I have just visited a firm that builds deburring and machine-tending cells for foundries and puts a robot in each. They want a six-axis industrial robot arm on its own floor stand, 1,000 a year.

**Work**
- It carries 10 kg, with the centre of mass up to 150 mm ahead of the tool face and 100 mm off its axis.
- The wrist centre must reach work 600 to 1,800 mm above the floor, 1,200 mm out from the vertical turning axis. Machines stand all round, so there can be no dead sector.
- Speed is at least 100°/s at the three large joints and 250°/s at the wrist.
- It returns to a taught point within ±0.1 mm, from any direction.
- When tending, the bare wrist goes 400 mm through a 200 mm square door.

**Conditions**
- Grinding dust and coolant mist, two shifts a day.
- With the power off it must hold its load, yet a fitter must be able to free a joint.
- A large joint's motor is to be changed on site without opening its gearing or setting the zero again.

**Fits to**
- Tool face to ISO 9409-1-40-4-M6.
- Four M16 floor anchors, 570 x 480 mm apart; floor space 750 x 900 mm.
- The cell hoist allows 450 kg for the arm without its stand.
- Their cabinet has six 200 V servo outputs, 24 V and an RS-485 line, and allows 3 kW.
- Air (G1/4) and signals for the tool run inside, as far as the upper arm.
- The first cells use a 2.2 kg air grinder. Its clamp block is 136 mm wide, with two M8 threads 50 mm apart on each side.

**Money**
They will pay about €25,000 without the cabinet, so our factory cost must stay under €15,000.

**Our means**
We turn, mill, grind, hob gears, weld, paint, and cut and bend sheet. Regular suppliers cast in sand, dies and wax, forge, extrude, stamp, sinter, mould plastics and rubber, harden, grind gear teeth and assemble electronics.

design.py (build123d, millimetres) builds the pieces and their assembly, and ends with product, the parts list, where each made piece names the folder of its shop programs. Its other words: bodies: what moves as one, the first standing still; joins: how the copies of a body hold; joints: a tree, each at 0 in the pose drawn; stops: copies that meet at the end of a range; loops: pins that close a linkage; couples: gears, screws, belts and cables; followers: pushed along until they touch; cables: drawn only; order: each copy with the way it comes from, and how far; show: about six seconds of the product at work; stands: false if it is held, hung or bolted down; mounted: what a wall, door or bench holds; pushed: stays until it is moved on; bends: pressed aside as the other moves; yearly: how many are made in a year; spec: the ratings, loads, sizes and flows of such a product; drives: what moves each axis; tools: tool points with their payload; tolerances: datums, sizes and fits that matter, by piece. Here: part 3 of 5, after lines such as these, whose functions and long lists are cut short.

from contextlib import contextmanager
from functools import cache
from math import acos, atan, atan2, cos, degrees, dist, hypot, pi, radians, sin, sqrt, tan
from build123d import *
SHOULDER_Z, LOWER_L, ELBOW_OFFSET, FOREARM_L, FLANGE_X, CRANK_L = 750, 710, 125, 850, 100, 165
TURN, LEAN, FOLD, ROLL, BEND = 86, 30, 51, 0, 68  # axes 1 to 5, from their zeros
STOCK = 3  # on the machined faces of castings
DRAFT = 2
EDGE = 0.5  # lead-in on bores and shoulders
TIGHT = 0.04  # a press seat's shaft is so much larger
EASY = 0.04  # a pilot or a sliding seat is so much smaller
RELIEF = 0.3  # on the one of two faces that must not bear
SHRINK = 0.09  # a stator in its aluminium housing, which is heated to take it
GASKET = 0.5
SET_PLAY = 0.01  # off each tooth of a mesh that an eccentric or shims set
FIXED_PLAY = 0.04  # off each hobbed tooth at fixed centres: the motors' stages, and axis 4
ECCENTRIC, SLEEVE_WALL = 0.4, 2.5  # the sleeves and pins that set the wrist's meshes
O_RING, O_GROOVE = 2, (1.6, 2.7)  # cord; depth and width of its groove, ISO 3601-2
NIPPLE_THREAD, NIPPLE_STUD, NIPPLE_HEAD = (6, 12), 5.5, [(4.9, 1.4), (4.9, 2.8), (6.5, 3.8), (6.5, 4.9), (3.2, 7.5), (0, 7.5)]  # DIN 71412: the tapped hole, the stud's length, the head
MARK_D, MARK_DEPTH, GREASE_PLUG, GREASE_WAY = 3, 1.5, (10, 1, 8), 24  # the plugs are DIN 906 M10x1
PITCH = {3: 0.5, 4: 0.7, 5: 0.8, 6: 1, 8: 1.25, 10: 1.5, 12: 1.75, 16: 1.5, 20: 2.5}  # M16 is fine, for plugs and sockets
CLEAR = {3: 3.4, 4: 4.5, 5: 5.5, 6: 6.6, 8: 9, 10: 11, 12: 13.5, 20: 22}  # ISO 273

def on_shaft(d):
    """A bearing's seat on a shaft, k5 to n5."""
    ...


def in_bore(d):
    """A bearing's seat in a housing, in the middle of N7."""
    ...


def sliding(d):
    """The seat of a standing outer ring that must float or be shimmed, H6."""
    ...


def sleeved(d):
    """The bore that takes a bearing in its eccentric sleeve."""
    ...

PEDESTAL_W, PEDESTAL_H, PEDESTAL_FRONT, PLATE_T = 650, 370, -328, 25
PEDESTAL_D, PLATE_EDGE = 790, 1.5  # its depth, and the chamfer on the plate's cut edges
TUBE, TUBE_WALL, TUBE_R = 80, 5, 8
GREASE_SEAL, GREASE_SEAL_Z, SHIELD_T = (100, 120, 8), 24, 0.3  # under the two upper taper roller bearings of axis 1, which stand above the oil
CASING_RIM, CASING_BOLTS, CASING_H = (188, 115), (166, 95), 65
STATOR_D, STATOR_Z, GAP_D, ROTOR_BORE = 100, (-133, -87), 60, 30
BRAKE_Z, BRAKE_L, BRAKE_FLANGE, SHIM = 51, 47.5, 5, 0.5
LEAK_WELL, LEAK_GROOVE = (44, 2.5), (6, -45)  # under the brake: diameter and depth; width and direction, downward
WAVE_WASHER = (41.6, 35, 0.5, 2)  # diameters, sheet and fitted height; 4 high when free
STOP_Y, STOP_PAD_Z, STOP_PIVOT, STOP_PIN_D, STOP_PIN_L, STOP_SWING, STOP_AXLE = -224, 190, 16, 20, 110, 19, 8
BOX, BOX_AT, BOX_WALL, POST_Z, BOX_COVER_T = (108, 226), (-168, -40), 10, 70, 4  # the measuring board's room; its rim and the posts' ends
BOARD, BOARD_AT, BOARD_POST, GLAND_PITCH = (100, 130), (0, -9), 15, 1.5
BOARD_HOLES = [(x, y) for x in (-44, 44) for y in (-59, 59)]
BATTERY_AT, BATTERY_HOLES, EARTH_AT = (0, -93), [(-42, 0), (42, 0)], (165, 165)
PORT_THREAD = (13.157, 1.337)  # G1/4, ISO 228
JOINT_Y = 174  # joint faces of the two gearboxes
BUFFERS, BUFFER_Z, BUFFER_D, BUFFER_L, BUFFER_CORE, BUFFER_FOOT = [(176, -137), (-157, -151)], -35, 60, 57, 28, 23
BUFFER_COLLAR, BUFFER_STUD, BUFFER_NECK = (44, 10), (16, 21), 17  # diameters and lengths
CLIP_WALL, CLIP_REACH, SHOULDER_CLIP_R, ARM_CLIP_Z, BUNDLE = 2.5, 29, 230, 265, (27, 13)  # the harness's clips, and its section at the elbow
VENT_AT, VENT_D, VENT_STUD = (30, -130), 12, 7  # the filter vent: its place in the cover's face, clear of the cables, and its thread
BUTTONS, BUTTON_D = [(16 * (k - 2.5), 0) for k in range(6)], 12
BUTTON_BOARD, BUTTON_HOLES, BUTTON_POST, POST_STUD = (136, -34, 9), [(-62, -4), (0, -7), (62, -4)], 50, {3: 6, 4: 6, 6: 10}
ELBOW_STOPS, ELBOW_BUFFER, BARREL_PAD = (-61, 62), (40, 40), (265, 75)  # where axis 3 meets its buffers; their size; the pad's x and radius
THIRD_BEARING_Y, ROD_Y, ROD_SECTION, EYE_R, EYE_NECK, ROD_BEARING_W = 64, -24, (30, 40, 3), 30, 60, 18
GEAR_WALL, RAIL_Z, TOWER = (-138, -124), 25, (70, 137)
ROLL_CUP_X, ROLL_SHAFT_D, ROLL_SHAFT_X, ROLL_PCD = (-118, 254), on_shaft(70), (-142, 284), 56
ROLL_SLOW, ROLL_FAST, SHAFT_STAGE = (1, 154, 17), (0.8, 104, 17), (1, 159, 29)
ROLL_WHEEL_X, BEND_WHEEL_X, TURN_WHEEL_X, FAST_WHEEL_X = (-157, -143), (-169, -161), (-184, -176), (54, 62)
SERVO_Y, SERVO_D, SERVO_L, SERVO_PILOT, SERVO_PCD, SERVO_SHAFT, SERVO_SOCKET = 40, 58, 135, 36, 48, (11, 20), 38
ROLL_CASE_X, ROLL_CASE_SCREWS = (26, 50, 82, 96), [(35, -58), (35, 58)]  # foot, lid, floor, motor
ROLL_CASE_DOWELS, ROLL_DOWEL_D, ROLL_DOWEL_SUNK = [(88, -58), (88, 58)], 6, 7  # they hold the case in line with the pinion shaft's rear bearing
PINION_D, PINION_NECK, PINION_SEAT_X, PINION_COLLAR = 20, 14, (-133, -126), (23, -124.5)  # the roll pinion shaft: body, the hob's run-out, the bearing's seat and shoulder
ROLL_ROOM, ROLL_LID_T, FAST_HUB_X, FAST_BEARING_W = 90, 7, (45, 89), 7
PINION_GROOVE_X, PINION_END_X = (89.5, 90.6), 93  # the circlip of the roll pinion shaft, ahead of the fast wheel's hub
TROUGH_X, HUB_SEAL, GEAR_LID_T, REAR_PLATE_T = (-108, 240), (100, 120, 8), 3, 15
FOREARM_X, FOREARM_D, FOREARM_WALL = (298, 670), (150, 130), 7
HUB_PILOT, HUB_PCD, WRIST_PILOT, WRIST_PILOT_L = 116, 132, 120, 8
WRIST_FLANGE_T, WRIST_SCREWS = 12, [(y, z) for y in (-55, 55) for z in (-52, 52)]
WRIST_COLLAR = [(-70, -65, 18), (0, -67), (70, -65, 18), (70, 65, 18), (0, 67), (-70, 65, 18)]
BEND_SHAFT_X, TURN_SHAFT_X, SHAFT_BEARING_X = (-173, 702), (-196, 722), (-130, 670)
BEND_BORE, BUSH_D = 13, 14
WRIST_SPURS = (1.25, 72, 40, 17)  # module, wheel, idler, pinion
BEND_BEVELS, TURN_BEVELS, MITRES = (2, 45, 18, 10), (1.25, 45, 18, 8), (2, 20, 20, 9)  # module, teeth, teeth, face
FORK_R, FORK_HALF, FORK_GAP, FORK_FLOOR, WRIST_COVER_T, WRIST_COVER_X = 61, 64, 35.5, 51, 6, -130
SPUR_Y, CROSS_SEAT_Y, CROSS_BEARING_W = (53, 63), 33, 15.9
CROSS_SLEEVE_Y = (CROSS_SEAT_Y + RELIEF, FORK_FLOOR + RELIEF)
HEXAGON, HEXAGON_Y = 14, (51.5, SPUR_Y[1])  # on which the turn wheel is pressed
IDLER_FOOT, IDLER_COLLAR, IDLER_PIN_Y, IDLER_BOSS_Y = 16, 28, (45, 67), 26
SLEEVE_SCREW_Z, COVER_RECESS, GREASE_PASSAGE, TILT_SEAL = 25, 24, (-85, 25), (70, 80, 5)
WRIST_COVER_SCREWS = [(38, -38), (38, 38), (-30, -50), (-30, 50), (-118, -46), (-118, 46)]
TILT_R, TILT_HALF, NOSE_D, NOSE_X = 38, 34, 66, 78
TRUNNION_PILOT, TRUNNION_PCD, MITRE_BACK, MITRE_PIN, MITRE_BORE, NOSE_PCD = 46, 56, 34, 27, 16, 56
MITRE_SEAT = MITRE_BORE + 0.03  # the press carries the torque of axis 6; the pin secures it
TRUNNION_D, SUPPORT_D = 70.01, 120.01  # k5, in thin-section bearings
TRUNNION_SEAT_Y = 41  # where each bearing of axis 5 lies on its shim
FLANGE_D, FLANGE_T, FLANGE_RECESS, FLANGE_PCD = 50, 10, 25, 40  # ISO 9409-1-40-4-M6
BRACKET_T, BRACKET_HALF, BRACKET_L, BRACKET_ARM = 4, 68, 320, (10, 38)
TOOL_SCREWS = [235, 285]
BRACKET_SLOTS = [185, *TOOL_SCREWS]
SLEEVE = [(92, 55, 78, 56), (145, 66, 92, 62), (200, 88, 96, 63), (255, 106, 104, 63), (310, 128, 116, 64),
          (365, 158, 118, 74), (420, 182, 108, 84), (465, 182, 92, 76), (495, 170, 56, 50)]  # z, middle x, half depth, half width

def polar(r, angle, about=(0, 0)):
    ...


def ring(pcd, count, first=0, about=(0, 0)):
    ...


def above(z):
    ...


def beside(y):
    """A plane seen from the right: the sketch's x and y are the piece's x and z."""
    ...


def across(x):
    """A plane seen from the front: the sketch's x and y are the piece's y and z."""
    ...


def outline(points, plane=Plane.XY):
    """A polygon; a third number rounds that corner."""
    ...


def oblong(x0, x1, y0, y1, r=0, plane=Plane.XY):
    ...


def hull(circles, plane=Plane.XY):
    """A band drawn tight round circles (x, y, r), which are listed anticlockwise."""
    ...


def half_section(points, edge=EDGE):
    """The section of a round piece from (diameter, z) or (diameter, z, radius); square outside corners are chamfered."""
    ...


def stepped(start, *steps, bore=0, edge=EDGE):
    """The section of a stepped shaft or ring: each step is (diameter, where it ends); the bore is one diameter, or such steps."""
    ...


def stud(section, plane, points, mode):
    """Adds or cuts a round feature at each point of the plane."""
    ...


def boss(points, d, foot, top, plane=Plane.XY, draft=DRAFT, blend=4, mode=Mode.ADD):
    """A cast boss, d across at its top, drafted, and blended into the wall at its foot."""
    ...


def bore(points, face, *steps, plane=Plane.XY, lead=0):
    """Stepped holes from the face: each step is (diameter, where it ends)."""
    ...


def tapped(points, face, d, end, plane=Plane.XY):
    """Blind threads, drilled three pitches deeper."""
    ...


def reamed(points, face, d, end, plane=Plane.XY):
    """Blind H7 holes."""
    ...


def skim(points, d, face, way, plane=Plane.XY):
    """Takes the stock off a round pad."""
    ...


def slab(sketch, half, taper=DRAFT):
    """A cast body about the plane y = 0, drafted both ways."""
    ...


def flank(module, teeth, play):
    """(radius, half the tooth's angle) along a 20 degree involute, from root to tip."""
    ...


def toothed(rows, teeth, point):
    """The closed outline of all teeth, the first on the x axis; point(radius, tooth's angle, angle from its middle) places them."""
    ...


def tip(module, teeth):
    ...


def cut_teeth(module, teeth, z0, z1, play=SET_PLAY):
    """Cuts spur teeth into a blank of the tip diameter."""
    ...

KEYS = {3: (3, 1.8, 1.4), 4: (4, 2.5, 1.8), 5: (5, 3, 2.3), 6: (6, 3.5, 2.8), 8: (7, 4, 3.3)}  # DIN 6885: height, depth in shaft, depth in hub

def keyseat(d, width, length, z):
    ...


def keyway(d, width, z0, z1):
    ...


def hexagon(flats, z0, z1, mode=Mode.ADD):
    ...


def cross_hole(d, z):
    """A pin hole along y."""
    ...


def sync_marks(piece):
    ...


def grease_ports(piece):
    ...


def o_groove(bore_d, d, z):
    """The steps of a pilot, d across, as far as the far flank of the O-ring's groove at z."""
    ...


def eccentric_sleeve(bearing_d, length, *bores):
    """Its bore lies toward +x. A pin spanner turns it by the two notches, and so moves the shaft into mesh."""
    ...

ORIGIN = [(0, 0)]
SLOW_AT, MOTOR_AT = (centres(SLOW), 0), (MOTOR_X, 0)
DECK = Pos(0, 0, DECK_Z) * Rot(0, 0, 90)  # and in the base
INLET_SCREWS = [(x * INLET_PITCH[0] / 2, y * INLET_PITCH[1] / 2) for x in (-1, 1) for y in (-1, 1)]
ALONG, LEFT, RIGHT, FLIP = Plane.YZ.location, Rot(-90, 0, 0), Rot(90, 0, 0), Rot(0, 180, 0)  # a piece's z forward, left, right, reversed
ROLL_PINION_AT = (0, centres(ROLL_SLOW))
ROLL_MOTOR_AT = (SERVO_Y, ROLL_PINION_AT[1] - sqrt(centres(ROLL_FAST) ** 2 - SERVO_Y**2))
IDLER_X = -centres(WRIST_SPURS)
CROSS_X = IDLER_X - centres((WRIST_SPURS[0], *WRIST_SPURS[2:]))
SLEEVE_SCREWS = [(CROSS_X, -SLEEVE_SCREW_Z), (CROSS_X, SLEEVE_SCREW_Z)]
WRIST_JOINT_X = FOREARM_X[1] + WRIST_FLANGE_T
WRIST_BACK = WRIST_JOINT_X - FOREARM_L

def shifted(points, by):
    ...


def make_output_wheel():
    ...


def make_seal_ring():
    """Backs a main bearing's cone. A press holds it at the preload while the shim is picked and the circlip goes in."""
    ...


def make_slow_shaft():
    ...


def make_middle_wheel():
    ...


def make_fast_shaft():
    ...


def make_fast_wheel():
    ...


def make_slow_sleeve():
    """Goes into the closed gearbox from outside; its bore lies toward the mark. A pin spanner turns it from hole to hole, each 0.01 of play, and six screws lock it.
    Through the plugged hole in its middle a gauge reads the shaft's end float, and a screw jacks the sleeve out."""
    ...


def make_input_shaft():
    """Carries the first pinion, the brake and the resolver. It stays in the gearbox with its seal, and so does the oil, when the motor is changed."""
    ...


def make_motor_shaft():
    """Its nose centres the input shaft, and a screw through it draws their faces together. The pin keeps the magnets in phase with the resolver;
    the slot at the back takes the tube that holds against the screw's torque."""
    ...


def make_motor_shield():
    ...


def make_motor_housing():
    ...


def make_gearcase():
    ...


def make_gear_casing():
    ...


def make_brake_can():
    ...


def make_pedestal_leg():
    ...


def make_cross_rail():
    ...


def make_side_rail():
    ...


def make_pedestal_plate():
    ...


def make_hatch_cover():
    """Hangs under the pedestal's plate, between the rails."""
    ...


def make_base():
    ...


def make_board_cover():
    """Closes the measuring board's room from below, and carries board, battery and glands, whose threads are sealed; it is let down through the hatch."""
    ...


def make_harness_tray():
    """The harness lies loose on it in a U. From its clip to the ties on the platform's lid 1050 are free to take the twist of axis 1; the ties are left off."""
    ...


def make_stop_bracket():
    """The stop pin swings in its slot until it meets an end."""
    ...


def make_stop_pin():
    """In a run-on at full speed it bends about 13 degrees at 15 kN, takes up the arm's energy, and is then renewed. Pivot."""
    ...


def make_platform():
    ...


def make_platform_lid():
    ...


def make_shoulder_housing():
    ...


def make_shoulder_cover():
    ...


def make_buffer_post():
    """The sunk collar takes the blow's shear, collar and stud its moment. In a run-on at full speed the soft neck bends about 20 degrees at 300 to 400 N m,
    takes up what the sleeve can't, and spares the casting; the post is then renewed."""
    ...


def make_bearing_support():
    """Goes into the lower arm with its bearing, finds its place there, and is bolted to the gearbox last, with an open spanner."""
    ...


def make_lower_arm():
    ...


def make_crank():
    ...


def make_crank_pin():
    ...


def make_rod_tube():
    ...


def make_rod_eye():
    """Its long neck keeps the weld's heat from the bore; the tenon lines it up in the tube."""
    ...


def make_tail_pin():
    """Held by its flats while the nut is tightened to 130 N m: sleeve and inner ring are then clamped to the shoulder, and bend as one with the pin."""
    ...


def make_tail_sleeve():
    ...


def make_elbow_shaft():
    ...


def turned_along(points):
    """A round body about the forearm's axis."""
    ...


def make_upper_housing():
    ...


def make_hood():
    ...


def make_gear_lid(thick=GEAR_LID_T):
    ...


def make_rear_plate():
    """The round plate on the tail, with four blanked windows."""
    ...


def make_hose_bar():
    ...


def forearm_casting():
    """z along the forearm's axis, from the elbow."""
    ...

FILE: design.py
def make_forearm():
    """The wrist is bolted to its square flange from outside, and comes off without the drive shafts."""
    (rear, front), face, pilot = FOREARM_X, WRIST_JOINT_X, WRIST_PILOT - 2 * EASY
    end = face + WRIST_PILOT_L
    with BuildPart() as tube:
        add(forearm_casting())
        revolve(stepped(rear, (200, front - 6), (FOREARM_D[1], front), (200, face), *o_groove(WRIST_PILOT, pilot, face + WRIST_PILOT_L / 2), (pilot, end),
                        bore=[(HUB_PILOT, rear + 5), (HUB_PILOT - 2, rear + 40), (36, SHAFT_BEARING_X[1]), (in_bore(42), face), (WRIST_PILOT - 12, end)], edge=0.3), Axis.Z, mode=Mode.INTERSECT)
        tapped(ring(HUB_PCD, 8, 22.5), rear, 6, rear + 15)
        bore(WRIST_SCREWS, face, (CLEAR[8], front))
        sync_marks("Forearm")
    return tube.part


# ================================================================ Wrist

def fork_gap():
    """What the tilt housing sweeps, 120 degrees each way."""
    reach = NOSE_D / 2 + 3
    with BuildSketch(Plane.XZ) as gap:
        add(outline([(-reach / cos(radians(30)), 0), polar(130, -120, polar(reach, -210)), (110, -130), (110, 130), polar(130, 120, polar(reach, 210))]))
        Circle(TILT_R + 5)
    return gap.sketch


@cache
def fork_skin():
    half = FORK_HALF + STOCK
    with BuildPart() as skin:
        add(slab(outline([(WRIST_COVER_X - 10, -FORK_R - 3), (FORK_R + 2, -FORK_R - 2, FORK_R), (FORK_R + 2, FORK_R + 2, FORK_R), (WRIST_COVER_X - 10, FORK_R + 3)], Plane.XZ), half, 1.5))
        extrude(outline(WRIST_COLLAR, across(WRIST_BACK - STOCK)), WRIST_COVER_X - 3 - WRIST_BACK + STOCK)
        chamfer(skin.faces().filter_by(Axis.X).filter_by_position(Axis.X, WRIST_COVER_X - 4, WRIST_COVER_X - 2).edges().filter_by(lambda e: abs(e.center().Y) > 69.9), 2)
    return skin.part


@cache
def fork_rooms():
    """The gap for the tilt housing, and the room of the bevel gears."""
    with BuildPart() as gap:
        extrude(fork_gap(), FORK_GAP, both=True)
    with BuildPart() as bevels:
        extrude(hull([(WRIST_BACK - 20, 0, 48), (CROSS_X, 0, 48)], Plane.XZ), CROSS_SEAT_Y - 3, both=True)
        fillet(bevels.edges().filter_by(Axis.Y, reverse=True), 5)
        for side in (1, -1):  # round the threads of the idlers' bolts
            extrude(hull([(IDLER_X, 0, 11), (IDLER_X + 20, 0, 11)], Plane.XZ.offset(side * IDLER_BOSS_Y)), side * 10, mode=Mode.SUBTRACT)
    return gap.part, bevels.part


def spur_room(y, grow=0):
    return hull([(CROSS_X, 15, 20 + grow), (CROSS_X, -15, 20 + grow), (0, 0, 48.5 + grow)], Plane.XZ.offset(y))


@cache
def fork_casting():
    with BuildPart() as fork:
        add(fork_skin())
        add(list(fork_rooms()), mode=Mode.SUBTRACT)
        for side in (1, -1):
            loft([spur_room(side * (FORK_FLOOR + 2), -2.5), spur_room(side * (FORK_HALF + 4), -2)], mode=Mode.SUBTRACT)
    return fork.part


def make_wrist_fork():
    with BuildPart() as fork:
        add(fork_casting())
        skim(ORIGIN, 220, WRIST_BACK, -1, Plane.YZ)
        bore(ORIGIN, WRIST_BACK, (WRIST_PILOT, WRIST_BACK + WRIST_PILOT_L + EDGE), plane=Plane.YZ, lead=1)
        tapped(WRIST_SCREWS, WRIST_BACK, 8, WRIST_BACK + 19, Plane.YZ)
        for side in (1, -1):
            extrude(oblong(WRIST_COVER_X - 3, 100, -100, 100, plane=Plane.XZ.offset(side * FORK_HALF)), side * 10, mode=Mode.SUBTRACT)
            extrude(spur_room(side * FORK_FLOOR), side * 20, mode=Mode.SUBTRACT)
            bore(ORIGIN, side * FORK_FLOOR, (in_bore(90), side * (TRUNNION_SEAT_Y - SHIM)), (TILT_SEAL[1], side * TILT_HALF), plane=Plane.XZ, lead=EDGE)
            bore([(CROSS_X, ECCENTRIC)], side * FORK_FLOOR, (sleeved(35), side * (CROSS_SEAT_Y - SHIM)), (30, side * 25), plane=Plane.XZ)
            tapped(shifted(SLEEVE_SCREWS, (0, ECCENTRIC)), side * FORK_FLOOR, 5, side * (FORK_FLOOR - 12), Plane.XZ)
            bore([(IDLER_X, ECCENTRIC)], side * FORK_FLOOR, (IDLER_FOOT, side * (IDLER_PIN_Y[0] - EDGE)), (10, side * 25), plane=Plane.XZ, lead=EDGE)
            bore([GREASE_PASSAGE], side * FORK_FLOOR, (8, side * 25), plane=Plane.XZ)
            tapped(WRIST_COVER_SCREWS, side * FORK_HALF, 4, side * (FORK_HALF - 10), Plane.XZ)
        sync_marks("Wrist fork")
    return fork.part


def wrist_cover_outline(z):
    return outline([(WRIST_COVER_X, -FORK_R, 10), (FORK_R, -FORK_R, FORK_R - 1), (FORK_R, FORK_R, FORK_R - 1), (WRIST_COVER_X, FORK_R, 10)], above(z))


def make_wrist_gasket():
    with BuildPart() as gasket:
        extrude(wrist_cover_outline(0), GASKET)
        extrude(LEFT * spur_room(0, -1), GASKET, mode=Mode.SUBTRACT)
        bore(WRIST_COVER_SCREWS, GASKET, (CLEAR[4], 0))
    return gasket.part


@cache
def wrist_cover_casting():
    with BuildPart() as cover:
        extrude(wrist_cover_outline(-2), WRIST_COVER_T + 2, taper=5)
        fillet(cover.edges().group_by(Axis.Z)[-1], 3)
        boss([(IDLER_X, 0)], 54, WRIST_COVER_T, WRIST_COVER_T + 10, draft=20)
        fillet(cover.edges().group_by(Axis.Z)[-1], 3)
        boss(ORIGIN, 36, WRIST_COVER_T, WRIST_COVER_T + 2, draft=20)
        stud(half_section([(0, -2), (50, -2), (42, 10, 3), (0, 10)], 0), Plane.XY, [(IDLER_X, 0)], Mode.SUBTRACT)  # over the idler's screw
    return cover.part


def make_wrist_cover():
    with BuildPart() as cover:
        add(wrist_cover_casting())
        split(bisect_by=Plane.XY, keep=Keep.TOP)
        bore(ORIGIN, 0, (COVER_RECESS, 4.5))
        grease_ports("Wrist cover")
        bore(WRIST_COVER_SCREWS, WRIST_COVER_T + 1, (8, 4), (CLEAR[4], 0))
    return cover.part


@cache
def tilt_casting():
    half, nose = TILT_HALF + STOCK, NOSE_X + STOCK
    with BuildPart() as tilt:
        stud(stepped(-half - 2, (2 * TILT_R, half + 2), edge=0), Plane.XZ, ORIGIN, Mode.ADD)
        add(turned_along([(0, 0), (NOSE_D, 0), (NOSE_D, nose + 2), (0, nose + 2)]))
        extrude(oblong(-50, nose + 0.5, -half - 0.5, half + 0.5), TILT_R + 1, both=True, taper=DRAFT, mode=Mode.INTERSECT)
        bore(ORIGIN, 50, (40, -50), plane=Plane.XZ)
        bore(ORIGIN, 90, (36, 0), plane=Plane.YZ)
    return tilt.part


def make_tilt_housing():
    with BuildPart() as tilt:
        add(tilt_casting())
        for side in (1, -1):
            skim(ORIGIN, 90, side * TILT_HALF, side, Plane.XZ)
            bore(ORIGIN, side * TILT_HALF, (TRUNNION_PILOT, 0), plane=Plane.XZ, lead=EDGE)
            tapped(ring(TRUNNION_PCD, 6, 30), side * TILT_HALF, 5, side * (TILT_HALF - 10), Plane.XZ)
        skim(ORIGIN, 80, NOSE_X, 1, Plane.YZ)
        bore(ORIGIN, NOSE_X, (sliding(47), MITRE_BACK - SHIM), (43.5, 0), plane=Plane.YZ, lead=EDGE)
        tapped(ring(NOSE_PCD, 6, 30), NOSE_X, 3, NOSE_X - 8, Plane.YZ)
        grease_ports("Tilt housing")
        sync_marks("Tilt housing")
    return tilt.part


def make_tool_bracket():
    """z along the flange's axis, y along the two slotted arms."""
    t, (low, high) = BRACKET_T, BRACKET_ARM
    half = BRACKET_HALF + t
    with BuildPart() as bracket:
        channel = [(-half, high), (-half, 0, 2 * t), (half, 0, 2 * t), (half, high), (half - t, high), (half - t, t, t), (t - half, t, t), (t - half, high)]
        extrude(outline(channel, beside(-40)), BRACKET_L + 40, dir=(0, 1, 0))
        extrude(oblong(-100, 100, 40, 400), low, mode=Mode.SUBTRACT)
        for y in BRACKET_SLOTS:
            extrude(hull([(y - 12, (low + high) / 2, 4.5), (y + 12, (low + high) / 2, 4.5)], Plane.YZ), 100, both=True, mode=Mode.SUBTRACT)
        bore(ring(FLANGE_PCD, 4, 45), t, (CLEAR[6], 0))
    return bracket.part


def make_tool_sleeve():
    """A leather bag round the tool."""
    def bag(wall):
        rows = SLEEVE if not wall else [(SLEEVE[0][0] + wall, *SLEEVE[0][1:]), *SLEEVE[1:-1], (SLEEVE[-1][0] + 1, *SLEEVE[-1][1:])]
        wires = []
        for k, (z, x, deep, wide) in enumerate(rows):
            folds = [1 - 0.05 * (1 + sin(5 * radians(a) + 0.9 * k)) for a in range(0, 360, 18)]
            wires.append(Wire([Edge.make_spline([Vector(x + (f * deep - wall) * cos(radians(18 * i)), (f * wide - wall) * sin(radians(18 * i)), z) for i, f in enumerate(folds)], periodic=True, parameters=list(range(21)))]))
        return Solid.make_loft(wires)

    with BuildPart() as sleeve:
        add(bag(0))
        add(bag(3), mode=Mode.SUBTRACT)
        extrude(tool_clamp(), 100, both=True, mode=Mode.SUBTRACT)
    return sleeve.part


def tool_clamp():
    return oblong(FLANGE_X + BRACKET_ARM[0] + 2, FLANGE_X + BRACKET_ARM[1] - 2, TOOL_SCREWS[0] - 12, TOOL_SCREWS[1] + 12, 3, Plane.XZ)

# ================================================================ The drives of axes 4, 5 and 6

def make_roll_shaft():
    rear, front = ROLL_SHAFT_X
    with BuildPart() as shaft:
        revolve(half_section([(in_bore(42), rear), (ROLL_SHAFT_D, rear), (ROLL_SHAFT_D, TROUGH_X[0] + 2), (54, TROUGH_X[0] + 22), (54, TROUGH_X[1] - 27), (ROLL_SHAFT_D, TROUGH_X[1] - 2), (ROLL_SHAFT_D, front),
                              (38, front), (38, SHAFT_BEARING_X[0] + 1), (in_bore(42), SHAFT_BEARING_X[0] + 1)]), Axis.Z)  # the bend shaft's rear bearing finds its own depth
        tapped(ring(ROLL_PCD, 8, 22.5), rear, 6, rear + 14)
        tapped(ring(ROLL_PCD, 8, 22.5), front, 6, front - 14)
    return shaft.part


def make_roll_hub():
    end, face = ROLL_SHAFT_X[1], FOREARM_X[0]
    with BuildPart() as hub:
        revolve(stepped(ROLL_CUP_X[1] + 20, (85, ROLL_CUP_X[1] + 20 + EDGE), (HUB_SEAL[0], end), (148, face), (HUB_PILOT - EASY, face + 4), bore=[(ROLL_SHAFT_D + EASY, end), (38, face + 4)]), Axis.Z)
        bore(ring(ROLL_PCD, 8, 22.5), face + 4, (CLEAR[6], end))
        bore(ring(HUB_PCD, 8, 22.5), end, (11, end + 7), (CLEAR[6], face))
    return hub.part


def make_roll_wheel():
    rear, front = ROLL_WHEEL_X
    with BuildPart() as wheel:
        revolve(stepped(rear, (tip(*ROLL_SLOW[:2]), front), (82, GEAR_WALL[0] - SHIM), bore=[(37, ROLL_SHAFT_X[0]), (ROLL_SHAFT_D + EASY, GEAR_WALL[0] - SHIM)]), Axis.Z)
        cut_teeth(*ROLL_SLOW[:2], rear, front, FIXED_PLAY)
        bore(ring(ROLL_PCD, 8, 22.5), rear, (11, rear + 7), (CLEAR[6], ROLL_SHAFT_X[0]))
    return wheel.part


ROLL_PINION_X = (ROLL_WHEEL_X[0] - 1, ROLL_WHEEL_X[1])


def make_roll_pinion_shaft():
    """As thick as passes between the two motors, to keep the overhung pinion square to its wheel. Its bearing goes on over the teeth."""
    with BuildPart() as shaft:
        revolve(stepped(ROLL_PINION_X[0], (tip(ROLL_SLOW[0], ROLL_SLOW[2]), ROLL_PINION_X[1]), (PINION_NECK, PINION_SEAT_X[0]), (on_shaft(PINION_D), PINION_SEAT_X[1]), PINION_COLLAR,
                        (PINION_D, FAST_HUB_X[0]), (10, PINION_GROOVE_X[0]), (9.6, PINION_GROOVE_X[1]), (10, PINION_END_X)), Axis.Z)  # groove to DIN 471, 10 x 1
        fillet(shaft.edges().filter_by(GeomType.CIRCLE).filter_by_position(Axis.Z, PINION_SEAT_X[0] - 0.1, PINION_SEAT_X[0] + 0.1).sort_by(SortBy.RADIUS)[0], 1)
        cut_teeth(ROLL_SLOW[0], ROLL_SLOW[2], *ROLL_PINION_X, FIXED_PLAY)
        keyseat(10, 3, 16, FAST_WHEEL_X[1] + 4)
    return shaft.part


def make_roll_fast_wheel():
    """Runs on two bearings of its own in the closed case; the pinion shaft slides in, and is turned until its key finds the keyway."""
    rear, front = FAST_HUB_X
    with BuildPart() as wheel:
        revolve(stepped(rear, (on_shaft(17), rear + FAST_BEARING_W), (20, FAST_WHEEL_X[0]), (tip(*ROLL_FAST[:2]), FAST_WHEEL_X[1]), (20, front - FAST_BEARING_W), (on_shaft(17), front),
                        bore=10 + EASY / 2), Axis.Z)
        cut_teeth(*ROLL_FAST[:2], *FAST_WHEEL_X, FIXED_PLAY)
        keyway(10, 3, rear, front)
    return wheel.part


def motor_pinion(stage, near, far):
    """Pinned on a wrist motor's shaft; z from the motor's face."""
    module, _, teeth = stage
    with BuildPart() as pinion:
        revolve(stepped(4, (18, SERVO_SHAFT[1] + 4), (min(int(module * (teeth - 2.5)), 16), near - 1), (tip(module, teeth), far + 1)), Axis.Z)
        cut_teeth(module, teeth, near - 1, far + 1, FIXED_PLAY)
        reamed(ORIGIN, 4, SERVO_SHAFT[0], SERVO_SHAFT[1] + 0.2)
        cross_hole(3, 12)
    return pinion.part


def make_roll_motor_pinion():
    return motor_pinion(ROLL_FAST, *(ROLL_CASE_X[3] - x for x in FAST_WHEEL_X[::-1]))


def make_bend_motor_pinion():
    return motor_pinion(SHAFT_STAGE, *(GEAR_WALL[1] - x for x in BEND_WHEEL_X[::-1]))


def make_turn_motor_pinion():
    return motor_pinion(SHAFT_STAGE, *(GEAR_WALL[1] - x for x in TURN_WHEEL_X[::-1]))


ROLL_LID_SCREWS = [(-56, 50), (-52, 122), (56, 116)]


def make_roll_gear_case():
    """z along the forearm's axis, y up. It holds the first stage of axis 4 and carries that motor."""
    foot, lid, floor, motor = ROLL_CASE_X
    with BuildPart() as case:
        with BuildSketch(above(lid)):
            add(outline([(-TOWER[0], RAIL_Z), (TOWER[0], RAIL_Z), (TOWER[0], 139, 18), (-TOWER[0], 139, 18)]))
            Circle(31, mode=Mode.SUBTRACT)
        extrude(amount=motor - lid)
        for side in (1, -1):
            extrude(oblong(*sorted((side * 44, side * TOWER[0])), RAIL_Z, RAIL_Z + 9, plane=above(foot)), lid - foot)
        with BuildSketch(above(lid)):
            with Locations(ROLL_PINION_AT):
                Circle(ROLL_ROOM / 2)
            with Locations(ROLL_MOTOR_AT):
                RectangleRounded(44, 44, 5.5)
        extrude(amount=floor - lid, mode=Mode.SUBTRACT)
        bore([ROLL_PINION_AT], floor, (sliding(30), FAST_HUB_X[1] + RELIEF), (25, motor), lead=EDGE)
        bore([ROLL_MOTOR_AT], floor, (SERVO_PILOT, motor))
        bore(ring(SERVO_PCD, 4, 45, ROLL_MOTOR_AT), floor, (CLEAR[4], motor))
        tapped(ROLL_LID_SCREWS, lid, 4, lid + 12)
        bore([(y, x) for x, y in ROLL_CASE_SCREWS], -RAIL_Z, (CLEAR[8], -RAIL_Z - 9), plane=Plane.XZ)
        reamed([(y, x) for x, y in ROLL_CASE_DOWELS], -RAIL_Z, ROLL_DOWEL_D, -RAIL_Z - ROLL_DOWEL_SUNK - 1, Plane.XZ)
        grease_ports("Roll gear case")
    return case.part


def make_roll_case_lid():
    face, back, pilot = ROLL_CASE_X[1], ROLL_CASE_X[1] - ROLL_LID_T, FAST_HUB_X[0] + FAST_BEARING_W
    with BuildPart() as lid:
        extrude(outline([(-68, RAIL_Z + 9.5, 2), (68, RAIL_Z + 9.5, 2), (68, 138, 17), (-68, 138, 17)], above(back)), ROLL_LID_T)
        stud(stepped(face, (ROLL_ROOM - EASY, pilot), edge=0), Plane.XY, [ROLL_PINION_AT], Mode.ADD)
        bore([ROLL_PINION_AT], pilot, (sliding(30), FAST_HUB_X[0]), (25, back), lead=EDGE)
        bore(ROLL_LID_SCREWS, back, (8, back + 4), (CLEAR[4], face))
    return lid.part


def make_bend_drive_wheel():
    with BuildPart() as wheel:
        revolve(stepped(BEND_WHEEL_X[0], (tip(*SHAFT_STAGE[:2]), BEND_WHEEL_X[1]), (32, ROLL_SHAFT_X[0] - 2), (27, ROLL_SHAFT_X[0]), bore=20.04), Axis.Z)
        cut_teeth(*SHAFT_STAGE[:2], *BEND_WHEEL_X, FIXED_PLAY)
        keyway(20, 4, BEND_WHEEL_X[0], ROLL_SHAFT_X[0])
    return wheel.part


def make_turn_drive_wheel():
    with BuildPart() as wheel:
        revolve(stepped(TURN_SHAFT_X[0] + 4, (22, TURN_WHEEL_X[0]), (tip(*SHAFT_STAGE[:2]), TURN_WHEEL_X[1]), (18, BEND_SHAFT_X[0] - 1.1), bore=10.04), Axis.Z)
        cut_teeth(*SHAFT_STAGE[:2], *TURN_WHEEL_X, FIXED_PLAY)
        keyway(10, 3, TURN_SHAFT_X[0], BEND_SHAFT_X[0])
    return wheel.part


BEND_KEY_X, TURN_KEY_X = ROLL_SHAFT_X[0] - 11, TURN_SHAFT_X[0] + 14
BEVEL_PINS = (55, 32)  # from the cross shafts' axis: in the bend pinion, in the turn pinion
CROWN_PIN_Y = 24


def make_bend_shaft():
    rear, front = BEND_SHAFT_X
    clip = BEND_WHEEL_X[0]  # DIN 471, 20 x 1.2
    with BuildPart() as shaft:
        revolve(stepped(rear, (on_shaft(20), clip - 1.3), (19, clip), (on_shaft(20), SHAFT_BEARING_X[0]), (22, SHAFT_BEARING_X[1]), (on_shaft(20), front),
                        bore=[(BUSH_D, rear + 10), (BEND_BORE, front - 10), (BUSH_D, front)], edge=0.3), Axis.Z)
        keyseat(20, 4, 16, BEND_KEY_X)
        cross_hole(4, FOREARM_L + CROSS_X - BEVEL_PINS[0])
    return shaft.part


def make_turn_shaft():
    rear, front = TURN_SHAFT_X
    with BuildPart() as shaft:
        revolve(stepped(rear, (10, rear + 2.9), (9.6, rear + 4), (10, front)), Axis.Z)  # groove to DIN 471, 10 x 1
        keyseat(10, 3, 14, TURN_KEY_X)
        cross_hole(3, FOREARM_L + CROSS_X - BEVEL_PINS[1])
    return shaft.part


def make_cross_shaft():
    module, teeth = WRIST_SPURS[0], WRIST_SPURS[3]
    with BuildPart() as shaft:
        revolve(stepped(15, (12 - EASY / 2, CROSS_SEAT_Y), (on_shaft(15), CROSS_SEAT_Y + CROSS_BEARING_W), (18, SPUR_Y[0]), (tip(module, teeth), SPUR_Y[1])), Axis.Z)
        cut_teeth(module, teeth, *SPUR_Y)
        cross_hole(4, CROWN_PIN_Y)
    return shaft.part


def make_cross_sleeve():
    """Its lip takes the crown gear's thrust. The shims on both sides of the bearing set the bevels, and leave the sleeve proud, so that its two clamps bite."""
    foot, top = CROSS_SLEEVE_Y
    return eccentric_sleeve(35, top - foot, (sliding(35), CROSS_SEAT_Y + CROSS_BEARING_W + SHIM - foot), (30, top - foot))


def make_idler():
    module, teeth = WRIST_SPURS[0], WRIST_SPURS[2]
    with BuildPart() as idler:
        revolve(stepped(SPUR_Y[0] - 1.2, (38, SPUR_Y[0]), (tip(module, teeth), SPUR_Y[1]), bore=[(29.5, SPUR_Y[0]), (in_bore(32), SPUR_Y[1])], edge=0.3), Axis.Z)
        cut_teeth(module, teeth, *SPUR_Y)
    return idler.part


def make_idler_pin():
    """Turned on its eccentric foot until the idler meshes with the wheel, then clamped by the M10 bolt through it. Retaining compound takes up the foot's play."""
    foot, head = IDLER_PIN_Y
    with BuildPart() as pin:
        revolve(stepped(FORK_FLOOR, (IDLER_COLLAR, SPUR_Y[0] - EDGE), (23, SPUR_Y[0]), (on_shaft(20), SPUR_Y[1]), edge=0.3), Axis.Z)
        stud(stepped(foot, (IDLER_FOOT - EASY, FORK_FLOOR), edge=0), Plane.XY, [(-ECCENTRIC, 0)], Mode.ADD)
        hexagon(17, SPUR_Y[1], head)
        bore([(-ECCENTRIC, 0)], head, (CLEAR[10], foot))
    return pin.part


def trunnion_lead():
    """Leads a trunnion into the lip of its seal."""
    revolve(half_section([(TRUNNION_D - 2, TILT_HALF), (TRUNNION_D + 2, TILT_HALF), (TRUNNION_D + 2, TILT_HALF + 6)], 0), Axis.Z, mode=Mode.SUBTRACT)


def make_bend_wheel():
    """In one piece with the tilt housing's right-hand trunnion."""
    with BuildPart() as wheel:
        revolve(stepped(TILT_HALF - 4, (TRUNNION_PILOT - EASY, TILT_HALF), (TRUNNION_D, FORK_FLOOR), (76, SPUR_Y[0]), (tip(*WRIST_SPURS[:2]), SPUR_Y[1])), Axis.Z)
        cut_teeth(*WRIST_SPURS[:2], *SPUR_Y)
        trunnion_lead()
        bore(ring(TRUNNION_PCD, 6, 30), SPUR_Y[1], (9, TILT_HALF + 12), (CLEAR[5], TILT_HALF))
    return wheel.part


def make_turn_trunnion():
    """Its lip takes the mitre gear's thrust."""
    with BuildPart() as trunnion:
        revolve(stepped(TILT_HALF - 4, (TRUNNION_PILOT - EASY, TILT_HALF), (TRUNNION_D, FORK_FLOOR), (76, SPUR_Y[0] - 0.5), bore=[(in_bore(40), HEXAGON_Y[0]), (35, SPUR_Y[0] - 0.5)], edge=0.3), Axis.Z)
        trunnion_lead()
        bore(ring(TRUNNION_PCD, 6, 30), SPUR_Y[0], (9, TILT_HALF + 8), (CLEAR[5], TILT_HALF))
    return trunnion.part


def make_turn_wheel():
    with BuildPart() as wheel:
        revolve(stepped(HEXAGON_Y[0], (24, SPUR_Y[0]), (tip(*WRIST_SPURS[:2]), SPUR_Y[1]), bore=13, edge=0.3), Axis.Z)
        cut_teeth(*WRIST_SPURS[:2], *SPUR_Y)
        hexagon(HEXAGON, *HEXAGON_Y, Mode.SUBTRACT)
        bore(ring(TRUNNION_PCD, 6, 30 - 180 / MITRES[1]), SPUR_Y[1], (11, SPUR_Y[0]))  # the trunnion's screws go in through these
    return wheel.part


def make_mitre_shaft():
    with BuildPart() as shaft:
        revolve(stepped(16, (MITRE_SEAT, MITRE_BACK), (on_shaft(17), HEXAGON_Y[0] - RELIEF), edge=0.3), Axis.Z)
        hexagon(HEXAGON + TIGHT, HEXAGON_Y[0] - RELIEF, HEXAGON_Y[1] - RELIEF)
        tapped(ORIGIN, HEXAGON_Y[1] - RELIEF, 6, HEXAGON_Y[1] - 12.5)
        cross_hole(5, MITRE_PIN)
    return shaft.part


def make_tool_flange():
    """ISO 9409-1-40-4-M6."""
    with BuildPart() as flange:
        revolve(stepped(16, (MITRE_SEAT, MITRE_BACK), (on_shaft(20), NOSE_X - 2), (28, FLANGE_X - FLANGE_T), (FLANGE_D, FLANGE_X), bore=[(0, FLANGE_X - 5), (FLANGE_RECESS, FLANGE_X)]), Axis.Z)
        bore(ring(FLANGE_PCD, 4, 45), FLANGE_X, (6, FLANGE_X - FLANGE_T))
        reamed([(0, FLANGE_PCD / 2)], FLANGE_X, 6, FLANGE_X - 6)
        cross_hole(5, MITRE_PIN)
        sync_marks("Tool flange")
    return flange.part


def make_flange_spacer():
    with BuildPart() as spacer:
        revolve(stepped(MITRE_BACK + 14, (27, NOSE_X - 16), bore=20.3), Axis.Z)
    return spacer.part


def make_nose_cap():
    with BuildPart() as cap:
        revolve(stepped(NOSE_X - 2 + SHIM, (47 - EASY, NOSE_X), (NOSE_D, NOSE_X + 6), bore=40, edge=0.3), Axis.Z)
        bore(ring(NOSE_PCD, 6, 30), NOSE_X + 6, (CLEAR[3], NOSE_X))
        sync_marks("Nose cap")
    return cap.part


def make_measuring_board():
    with BuildPart() as board:
        extrude(oblong(-BOARD[0] / 2, BOARD[0] / 2, -BOARD[1] / 2, BOARD[1] / 2), 1.6)
        bore(BOARD_HOLES, 1.6, (4.3, 0))
    return board.part


def make_brake_release_board():
    with BuildPart() as board:
        extrude(oblong(-BUTTON_BOARD[0] / 2, BUTTON_BOARD[0] / 2, *BUTTON_BOARD[1:]), 1.6)
        bore(BUTTON_HOLES, 1.6, (3.2, 0))
    return board.part


# ================================================================ Bought parts

CAP_HEAD = {3: (5.5, 2.5), 4: (7, 3), 5: (8.5, 4), 6: (10, 5), 8: (13, 6), 10: (16, 8), 12: (18, 10), 20: (30, 17)}  # ISO 4762: head, key
HEX_HEAD = {8: (13, 5.3), 10: (16, 6.4), 12: (18, 7.5)}  # ISO 4017: flats, height
WASHERS = {6: (12, 1.6, 6.4), 8: (16, 1.6, 8.4), 10: (20, 2, 10.5), 12: (24, 2.5, 13)}  # ISO 7089: outside, thickness, bore


def make_cap_screw(d, length):
    head, key = CAP_HEAD[d]
    with BuildPart() as screw:
        revolve(half_section([(0, -length), (0.88 * d, -length), (d, 0.06 * d - length), (d, 0), (head, 0), (head, 0.9 * d), (head - 0.18 * d, d), (0, d)], 0), Axis.Z)
        hexagon(key, 0.45 * d, d, Mode.SUBTRACT)
    return screw.part


def make_button_screw(d, length):
    head, high = 1.9 * d if d < 6 else 1.75 * d, 0.55 * d
    with BuildPart() as screw:
        revolve(half_section([(0, -length), (0.8 * d, -length), (d, 0.1 * d - length), (d, 0), (head, 0), (head, 0.15 * high), (0.9 * head, 0.4 * high), (0.42 * head, high), (0, high)], 0), Axis.Z)
        hexagon(0.6 * d, 0.3 * high, high, Mode.SUBTRACT)
    return screw.part


def make_hex_bolt(d, length):
    with BuildPart() as bolt:
        revolve(stepped(-length, (d, 1)), Axis.Z)
        hexagon(HEX_HEAD[d][0], 0, HEX_HEAD[d][1])
    return bolt.part


def make_sleeve(d, length, hole=0, edge=0.3):
    with BuildPart() as sleeve:
        revolve(stepped(0, (d, length), bore=hole, edge=edge), Axis.Z)
    return sleeve.part


def make_relieved_dowel(d, length, sunk):
    """Its shank is p6; what stands out of the seat bears only along y."""
    with BuildPart() as pin:
        revolve(stepped(0, (d + TIGHT / 2, sunk), (d, length), edge=d / 10), Axis.Z)
        with BuildSketch(above(sunk)):
            Circle(d)
            add(outline([(0.4 * d, 0), (0, 0.8 * d), (-0.4 * d, 0), (0, -0.8 * d)]), mode=Mode.SUBTRACT)
        extrude(amount=length, mode=Mode.SUBTRACT)
    return pin.part


def make_wave_washer():
    outside, inside, sheet, high = WAVE_WASHER
    rims = [Edge.make_spline([(*polar(d / 2, a), (high - sheet) * (1 + cos(radians(3 * a))) / 2) for a in range(0, 360, 10)], periodic=True) for d in (inside, outside)]
    with BuildPart() as washer:
        extrude(Face.make_surface_from_curves(*rims), amount=sheet, dir=(0, 0, 1))
    return washer.part


def make_thin_nut():
    with BuildPart() as nut:
        hexagon(24, 0, 8)
        bore(ORIGIN, 8, (16, 0))
    return nut.part


def make_lock_nut():
    with BuildPart() as nut:
        revolve(half_section([(30, 0), (40, 0), (45, 1.5), (45, 9), (30, 9)], 0), Axis.Z)
        with PolarLocations(22.5, 4):
            Box(4, 5, 20, mode=Mode.SUBTRACT)
    return nut.part


def make_key(width, length):
    with BuildPart() as key:
        with BuildSketch():
            SlotOverall(length, width)
        extrude(amount=KEYS[width][0])
    return key.part


def make_circlip(groove, thick, wide):
    with BuildPart() as clip:
        with BuildSketch():
            with Locations((0, 0.2 * wide)):
                Circle(groove / 2 + 0.8 * wide)
            with Locations((0, -groove / 2)):
                Rectangle(2.7 * wide, 2 * wide)
            Circle(groove / 2, mode=Mode.SUBTRACT)
            Rectangle(wide, groove, align=(Align.CENTER, Align.MAX), mode=Mode.SUBTRACT)
            with Locations(*[(side * 0.93 * wide, -groove / 2 - wide / 2) for side in (1, -1)]):
                Circle(0.2 * wide, mode=Mode.SUBTRACT)
        extrude(amount=thick)
    return clip.part


def make_ball_ring(d, big, width, outer):
    race = d + 0.32 * (big - d) + 0.06 * outer
    low, high, balls = 0.3 * width - 0.02 * outer, 0.7 * width + 0.02 * outer, race + 0.16 * (big - d)
    seat = big if outer else d
    with BuildPart() as race_ring:
        revolve(half_section([(seat, 0), (race, 0, 0), (race, low, 0), (balls, low, 0), (balls, high, 0), (race, high, 0), (race, width, 0), (seat, width)], 0.3), Axis.Z)
    return race_ring.part


def make_taper_ring(d, big, width, outer):
    """The cup's back lies on z = 0, the cone's on z = width; the cone is drawn with its set of rollers."""
    def race(z):
        return d + (big - d) * (0.62 + 0.3 * z / width)

    with BuildPart() as race_ring:
        if outer:
            revolve(half_section([(race(0), 0), (big, 0), (big, 0.8 * width), (race(0.8 * width), 0.8 * width)], 0.3), Axis.Z)
        else:
            low, high, rib = 0.1 * width, 0.82 * width, d + 0.42 * (big - d)
            revolve(half_section([(d, 0), (d + 0.25 * (big - d), 0), (race(low) - 0.06, low), (race(high) - 0.06, high), (rib, 0.92 * width), (rib, width), (d, width)], 0.3), Axis.Z)
    return race_ring.part


def make_shaft_seal(d, big, width):
    """The air side lies on z = 0."""
    with BuildPart() as seal:
        lips = [(0.93, 0), (1, 0.1), (1, 0.9), (0.93, 1), (0.75, 1), (0.72, 0.28), (0.32, 0.28), (0.36, 0.9), (0.2, 0.95), (0, 0.76), (0, 0.68), (0.18, 0.28), (0.2, 0)]
        revolve(half_section([(d + a * (big - d), b * width) for a, b in lips], 0), Axis.Z)
    return seal.part


def make_o_ring(d):
    with BuildPart() as cord:
        Torus((d + O_RING) / 2, O_RING / 2)
    return cord.part


def make_grease_shield():
    """Clamped behind a cone; its rim runs on the cup's face."""
    with BuildPart() as shield:
        revolve(half_section([(25.1, 0), (38.2, 0), (45.6, 1.8), (45.6, 3.28), (45, 3.28), (45, 2), (38, SHIELD_T), (25.1, SHIELD_T)], 0), Axis.Z)
    return shield.part


def make_nipple(d, flats, body, lean, knee, foot):
    """DIN 71412: the head leans toward +x, from a height of knee."""
    head = Plane(Pos(0, 0, knee) * Rot(0, lean, 0))
    with BuildPart() as nipple:
        revolve(half_section([(0, -NIPPLE_STUD), (d, -NIPPLE_STUD), (d, 0, 0), (0, 0)], 0.6), Axis.Z)
        extrude(outline(ring(flats / cos(radians(30)), 6, 30)), body)
        stud(half_section([(0, 0), (6, 0)] + [(6, foot)] * bool(foot) + [(wide, foot + z) for wide, z in NIPPLE_HEAD], 0), head, ORIGIN, Mode.ADD)
        bore(ORIGIN, foot + 7.5, (2, foot + 7), plane=head)
        with Locations(head.offset(foot + 6.6)):
            Sphere(0.9)  # the ball that closes it
        bore(ORIGIN, -NIPPLE_STUD, (2.5, knee))
    return nipple.part


def make_gland(d, flats, cable_d):
    """Drawn done up on its cable."""
    with BuildPart() as gland:
        revolve(half_section([(0, -7), (d, -7), (d, 1), (flats - 1, 1), (flats - 1, 16, 4), (0, 16)]), Axis.Z)
        hexagon(flats, 0, 4)
        hexagon(flats, 6, 11)
        bore(ORIGIN, 16, (cable_d, 8), (d - 5, -7))
    return gland.part


def make_stator():
    low, high = STATOR_Z
    with BuildPart() as stator:
        revolve(stepped(low - 12, (90, low), (STATOR_D + SHRINK, high), (90, high + 12), bore=[(GAP_D + 4, low), (GAP_D, high), (GAP_D + 4, high + 12)]), Axis.Z)
        with Locations((0, 0, (low + high) / 2)), PolarLocations(GAP_D / 2, 18):
            Box(3, 1.6, high - low, mode=Mode.SUBTRACT)
    return stator.part


def make_rotor():
    low, high = STATOR_Z[0] - 2, STATOR_Z[1] + 2
    with BuildPart() as rotor:
        revolve(stepped(low, (GAP_D - 1.2, high), bore=ROTOR_BORE + EASY), Axis.Z)
        with Locations((0, 0, (low + high) / 2)), PolarLocations(GAP_D / 2, 6):
            Box(7, 2, high - low, mode=Mode.SUBTRACT)
    return rotor.part


def make_brake_body(d, circle, screw):
    with BuildPart() as brake:
        revolve(stepped(-1.5, (LEAK_WELL[0] - EASY, 0), (d, BRAKE_FLANGE), bore=[(38, 0), (28, BRAKE_FLANGE)], edge=0.3), Axis.Z)
        stud(stepped(BRAKE_FLANGE, (2 * screw, BRAKE_FLANGE + 7), edge=0), Plane.XY, ring(circle, 3, 90), Mode.ADD)
        revolve(stepped(BRAKE_FLANGE + 6.3, (d - 1, BRAKE_FLANGE + 11), (d, BRAKE_L), bore=25), Axis.Z)
        bore(ring(circle, 3, 90), BRAKE_L, (CLEAR[screw], 0))
    return brake.part


def make_brake_disc(circle):
    with BuildPart() as disc:
        revolve(stepped(-1, (24, BRAKE_FLANGE + 0.2), (circle - 12, BRAKE_FLANGE + 6.1), (24, 19), bore=14), Axis.Z)  # the hub's end flings oil off into the well
        keyway(14, 5, -1, 19)
    return disc.part


def make_resolver_stator(circle, screw):
    with BuildPart() as stator:
        revolve(stepped(-2, (25 - EASY / 2, 0), (circle + 11, 2), (37, 19), bore=20.6), Axis.Z)
        bore(ring(circle, 3, 90), 2, (CLEAR[screw], 0))
    return stator.part


def make_motor_socket():
    with BuildPart() as socket:
        revolve(stepped(-10, (16, 0), (26, 12)), Axis.Z)
        extrude(oblong(-20, 20, -20, 20, 4, above(11)), 26)
        stud(stepped(19, (18, 36), (15, 48)), Plane.YZ, [(0, 24)], Mode.ADD)
    return socket.part


def make_servo_case():
    """The shaft points along +z; the keyed twin socket for power and resolver is at the back, on the -y side."""
    with BuildPart() as case:
        revolve(stepped(-SERVO_L, (SERVO_D - 6, 22 - SERVO_L), (SERVO_D, -70), (SERVO_D - 2, -12), (SERVO_D, 0), (SERVO_PILOT - EASY, 3), bore=[(0, -66), (31, -16), (SERVO_SHAFT[0] + 0.06, 3)]), Axis.Z)
        extrude(oblong(-9, 9, 2 - SERVO_L, 20 - SERVO_L, 3, beside(-22)), SERVO_SOCKET - 22)
        bore(ring(SERVO_PCD, 4, 45), 0, (4, -9))
    return case.part


def make_servo_rotor():
    with BuildPart() as rotor:
        revolve(stepped(-65.9, (30, -16.1), SERVO_SHAFT), Axis.Z)
        cross_hole(3, 12)
    return rotor.part


def make_bevel_gear(stage, wheel, hub, hole, pin):
    """A straight bevel gear with its apex at the origin; hub: steps (diameter, z) behind the teeth; pin: (diameter, z)."""
    module, teeth, mate, face = stage if wheel else (stage[0], stage[2], stage[1], stage[3])
    cone, heel = atan(teeth / mate), module * mate / 2
    toe = 1 - face / (module * hypot(teeth, mate) / 2)

    def on_back_cone(height, size=1.0):
        return size * (module * teeth + 2 * height * cos(cone)), size * (heel - height * sin(cone))

    def teeth_at(z):
        def point(q, a, b):
            d, depth = on_back_cone(q - module * teeth / 2 / cos(cone))
            return (*polar(d / 2 * z / depth, degrees(a + b / cos(cone))), z)
        return toothed(flank(module, teeth / cos(cone), SET_PLAY), teeth, point)

    front, back = on_back_cone(-1.6 * module, toe), on_back_cone(-1.6 * module)
    with BuildPart() as gear:
        add(Solid.make_loft([teeth_at(0.5 * heel), teeth_at(1.3 * heel)], ruled=True))
        revolve(half_section([(0, front[1]), front, on_back_cone(1.2 * module, toe), on_back_cone(1.2 * module), back, (back[0] - 2, back[1] + 1), (0, back[1] + 1)], 0), Axis.Z, mode=Mode.INTERSECT)
        revolve(stepped(back[1], *hub, edge=0), Axis.Z)
        bore(ORIGIN, 0, (hole, 100))
        bore([(0, pin[1])], 16, (pin[0], -16), plane=Plane.XZ)
    return gear.part


def make_flanged_bush():
    with BuildPart() as bush:
        revolve(stepped(-9, (BUSH_D, 0), (18, 1), bore=10.05, edge=0), Axis.Z)
    return bush.part


def make_grommet(hole, wall):
    with BuildPart() as grommet:
        revolve(stepped(-2, (hole + 6, 0), (hole, wall), (hole + 6, wall + 2), bore=hole - 3), Axis.Z)
    return grommet.part


def make_oil_plug():
    with BuildPart() as plug:
        revolve(stepped(-10, (16, 0), (21, 3)), Axis.Z)
        hexagon(8, -4, 3, Mode.SUBTRACT)
    return plug.part


def make_breather():
    with BuildPart() as breather:
        revolve(stepped(-10, (16, 1), (12, 8), (18, 14)), Axis.Z)
        hexagon(21, 0, 5)
        bore(ORIGIN, -10, (6, 9))
        cross_hole(2, 6.5)
    return breather.part


def make_filter_vent():
    with BuildPart() as vent:
        revolve(stepped(-VENT_STUD, (VENT_D, 1)), Axis.Z)
        hexagon(17, 0, 6)
        bore(ORIGIN, -VENT_STUD, (6, 4))
        cross_hole(2, 3)
    return vent.part


def make_grease_plug():
    d, _, length = GREASE_PLUG
    with BuildPart() as plug:
        revolve(stepped(-length, (d, 0)), Axis.Z)
        hexagon(5, -4, 0, Mode.SUBTRACT)
    return plug.part


def make_elbow_buffer():
    d, high = ELBOW_BUFFER
    with BuildPart() as buffer:
        revolve(half_section([(0, -10), (8, -10), (8, 0), (d, 0), (d, 3), (0.75 * d, high, 4), (0, high)]), Axis.Z)
    return buffer.part


def make_brake_button():
    with BuildPart() as button:
        revolve(stepped(0, (BUTTON_D, 13), (8.5, 15.5)), Axis.Z)
    return button.part


def make_clip(wide, high, nut):
    """A rubber-lined loop beside its screw; the cables run along x."""
    near = CLIP_REACH - 20
    with BuildPart() as clip:
        with BuildSketch(Plane.YZ):
            add(oblong(-near - wide - CLIP_WALL, CLIP_WALL - near, 0, high + 2 * CLIP_WALL, 5))
            add(oblong(-near - 5, 8, 0, CLIP_WALL))
            add(oblong(-near - wide, -near, CLIP_WALL, high + CLIP_WALL, 2.5), mode=Mode.SUBTRACT)
        extrude(amount=7.5, both=True)
        bore(ORIGIN, CLIP_WALL, (CLEAR[6], 0))
        if nut:
            hexagon(10, CLIP_WALL, CLIP_WALL + 5)
            bore(ORIGIN, CLIP_WALL + 5, (6, 0))
    return clip.part


def make_end_cover(d, width):
    with BuildPart() as cover:
        revolve(stepped(0, (d, width), bore=[(d - 5, width - 2), (0, width)], edge=width / 10), Axis.Z)
    return cover.part


def make_cable_bush():
    with BuildPart() as bush:
        revolve(stepped(0, (45, 21), edge=1), Axis.Z)
        with BuildSketch():
            RectangleRounded(*BUNDLE[::-1], 2.5)
        extrude(amount=21, mode=Mode.SUBTRACT)
    return bush.part


def make_bulkhead():
    with BuildPart() as fitting:
        revolve(stepped(-12, (16, 1)), Axis.Z)
        hexagon(19, 0, 6)
        bore(ORIGIN, 6, (PORT_THREAD[0], -4), (6, -12))
    return fitting.part


def make_ring_terminal():
    with BuildPart() as terminal:
        extrude(hull([(0, 0, 4), (0, 12, 2.5)]), 0.8)
        stud(stepped(-17, (4.6, -9), bore=3, edge=0), Plane.XZ, [(0, 2.4)], Mode.ADD)
        bore(ORIGIN, 1, (4.3, 0))
    return terminal.part


def make_post(d, flats, length):
    with BuildPart() as post:
        revolve(stepped(-POST_STUD[d], (d, 1), edge=0.3), Axis.Z)
        hexagon(flats, 0, length)
        bore(ORIGIN, length, (d, length - 12))
    return post.part


def make_inlet():
    """A heavy-duty multipole socket with its lever."""
    with BuildPart() as inlet:
        extrude(oblong(-21, 21, -58, 58, 4), 4)
        extrude(oblong(-19, 19, -46, 46, 5), 28)
        extrude(oblong(-20.5, 20.5, -47.5, 47.5, 6, above(26)), 3)
        extrude(oblong(-18, 18, -45, 45, 7, above(29)), 20, taper=4)
        extrude(oblong(-21.5, 21.5, -5, 5, 2, above(6)), 45)
        bore(INLET_SCREWS, 4, (CLEAR[4], 0))
        extrude(oblong(-16, 16, -40, 40, 3), 20, mode=Mode.SUBTRACT)
    return inlet.part


def make_battery():
    with BuildPart() as battery:
        extrude(oblong(-49, 49, -17, 17, 4), 2)
        extrude(oblong(-33, 33, -16, 16, 4), 24)
        bore(BATTERY_HOLES, 2, (CLEAR[4], 0))
    return battery.part


def make_grinder():
    """The air tool under the sleeve, with its clamp."""
    x = FLANGE_X + sum(BRACKET_ARM) / 2
    with BuildPart() as tool:
        extrude(tool_clamp(), BRACKET_HALF, both=True)
        stud(stepped(190, (40, 215), (56, 350), (30, 400), (12, 420), (50, 432), edge=2), Plane.XY, [(x + 4, 0)], Mode.ADD)
        for side in (1, -1):
            bore([(x, z) for z in TOOL_SCREWS], side * BRACKET_HALF, (8, side * (BRACKET_HALF - 16)), plane=Plane.XZ)
    return tool.part



BASE = Pos(0, 0, PEDESTAL_H)
STAND = BASE * Rot(0, 0, TURN - 90)
SHOULDER = STAND * Pos(0, 0, SHOULDER_Z)
SIDES = {2: SHOULDER * RIGHT * Pos(0, 0, JOINT_Y), 3: SHOULDER * Rot(0, 0, 180) * RIGHT * Pos(0, 0, JOINT_Y)}
LOWER = SHOULDER * Rot(0, LEAN, 0)
CRANK = SHOULDER * Rot(0, LEAN + FOLD + 180, 0) * LEFT
ROD = Pos((CRANK * Pos(CRANK_L, 0, ROD_Y)).position) * Rot(0, 0, TURN - 90) * Rot(0, LEAN, 0)
ELBOW = LOWER * Pos(0, 0, LOWER_L) * Rot(0, FOLD, 0)
UPPER = ELBOW * Pos(0, 0, ELBOW_OFFSET)
FOREARM = UPPER * Rot(ROLL, 0, 0)
WRIST = FOREARM * Pos(FOREARM_L, 0, 0)
TILT = WRIST * Rot(0, BEND, 0)
STOP = BASE * Pos(0, STOP_Y, STOP_PAD_Z)
EARTH = BASE * Pos(*EARTH_AT, POST_Z) * FLIP
BOX_COVER = BASE * Pos(*BOX_AT, POST_Z - GASKET - BOX_COVER_T)
CAN = BASE * DECK * Pos(*MOTOR_AT, CASING_H + 2) * Rot(0, 0, 60)
LEG_X, LEG_Y = (PEDESTAL_W - TUBE) / 2, (PEDESTAL_FRONT + TUBE / 2, PEDESTAL_FRONT + PEDESTAL_D - TUBE / 2)
RAIL_HEIGHTS = (TUBE / 2, PEDESTAL_H - PLATE_T - TUBE / 2)


# ================================================================ The list of pieces

PIECES, SHAPES, PLACES, BODIES, JOINS, JOINTS, COUPLES, LOOPS, BENCHES = {}, {}, {}, {"base": []}, [], {}, [], [], [[]]
ORANGE, IRON, ALLOY, GEAR_STEEL, TOUGH, MILD, BAR_ALLOY = "#e8621c paint", "cast iron", "aluminium A356", "case-hardening steel 16MnCr5", "alloy steel 42CrMo4", "mild steel S235", "aluminium 6061-T6"


def thread(d, start, end, male=False, pitch=None):
    return {"male": male, "d": d, "pitch": pitch or PITCH[d], "from": list(start), "to": list(end)}


def made(material, finish, *makers, **more):
    for make in makers:
        folder = make.__name__.removeprefix("make_")
        name = folder.replace("_", " ").capitalize()
        PIECES[name], SHAPES[name] = {"folder": folder, "material": material, "finish": finish, **more}, make


def bought(name, sold_as, make, *sizes, **more):
    PIECES[name], SHAPES[name] = {"bought": sold_as, **more}, lambda: make(*sizes)
    return name

made(MILD, "#2f3432 paint", make_pedestal_leg, make_cross_rail, make_side_rail, make_pedestal_plate)
made(IRON, ORANGE, make_base, make_gear_casing, make_platform, make_bearing_support, make_tilt_housing)
made("ductile iron", ORANGE, make_crank)
made(ALLOY, ORANGE, make_shoulder_housing, threads=[thread(BUFFER_STUD[0], (*at, BUFFER_Z), (*at, BUFFER_Z + BUFFER_STUD[1] + 2.5)) for at in BUFFERS])  # T6
made(ALLOY, ORANGE, make_gearcase, make_lower_arm, make_upper_housing, make_forearm, make_wrist_fork)  # T6
made(ALLOY, ORANGE, make_shoulder_cover, make_brake_can, make_hood, make_wrist_cover)
made(ALLOY, "black paint", make_motor_housing)
made(BAR_ALLOY, "aluminium", make_motor_shield, make_roll_gear_case, make_roll_case_lid, make_nose_cap)
made(BAR_ALLOY, ORANGE, make_rear_plate, make_roll_hub)
made(GEAR_STEEL, "steel", make_output_wheel, make_seal_ring, make_slow_shaft, make_middle_wheel, make_fast_shaft, make_fast_wheel, make_input_shaft, make_cross_shaft, make_idler, make_bend_wheel,
     make_turn_wheel, make_roll_pinion_shaft, make_roll_wheel, make_bend_drive_wheel, make_turn_drive_wheel)
made(TOUGH, "steel", make_roll_fast_wheel, make_roll_motor_pinion, make_bend_motor_pinion, make_turn_motor_pinion, make_idler_pin, make_motor_shaft,
     make_turn_trunnion, make_mitre_shaft, make_tool_flange, make_crank_pin, make_tail_pin, make_elbow_shaft, make_stop_pin)
made("structural steel S355", "steel", make_buffer_post, threads=[thread(BUFFER_STUD[0], (0, 0, -3), (0, 0, -BUFFER_STUD[1]), True)])
made("steel C45", "steel", make_roll_shaft, make_bend_shaft, make_flange_spacer, make_stop_bracket, make_slow_sleeve, make_cross_sleeve)
made("steel C45", ORANGE, make_tail_sleeve)
made("hardened shaft steel", "steel", make_turn_shaft)
made("structural steel S355", ORANGE, make_rod_tube, make_rod_eye)
made("steel DC01", ORANGE, make_platform_lid, make_gear_lid)
made("steel DC01", "zinc steel", make_harness_tray)
made("steel DC01", "#2f3432 paint", make_hatch_cover)
made("structural steel S355", "#8d927c paint", make_hose_bar)
made(MILD, "zinc steel", make_tool_bracket, make_board_cover)
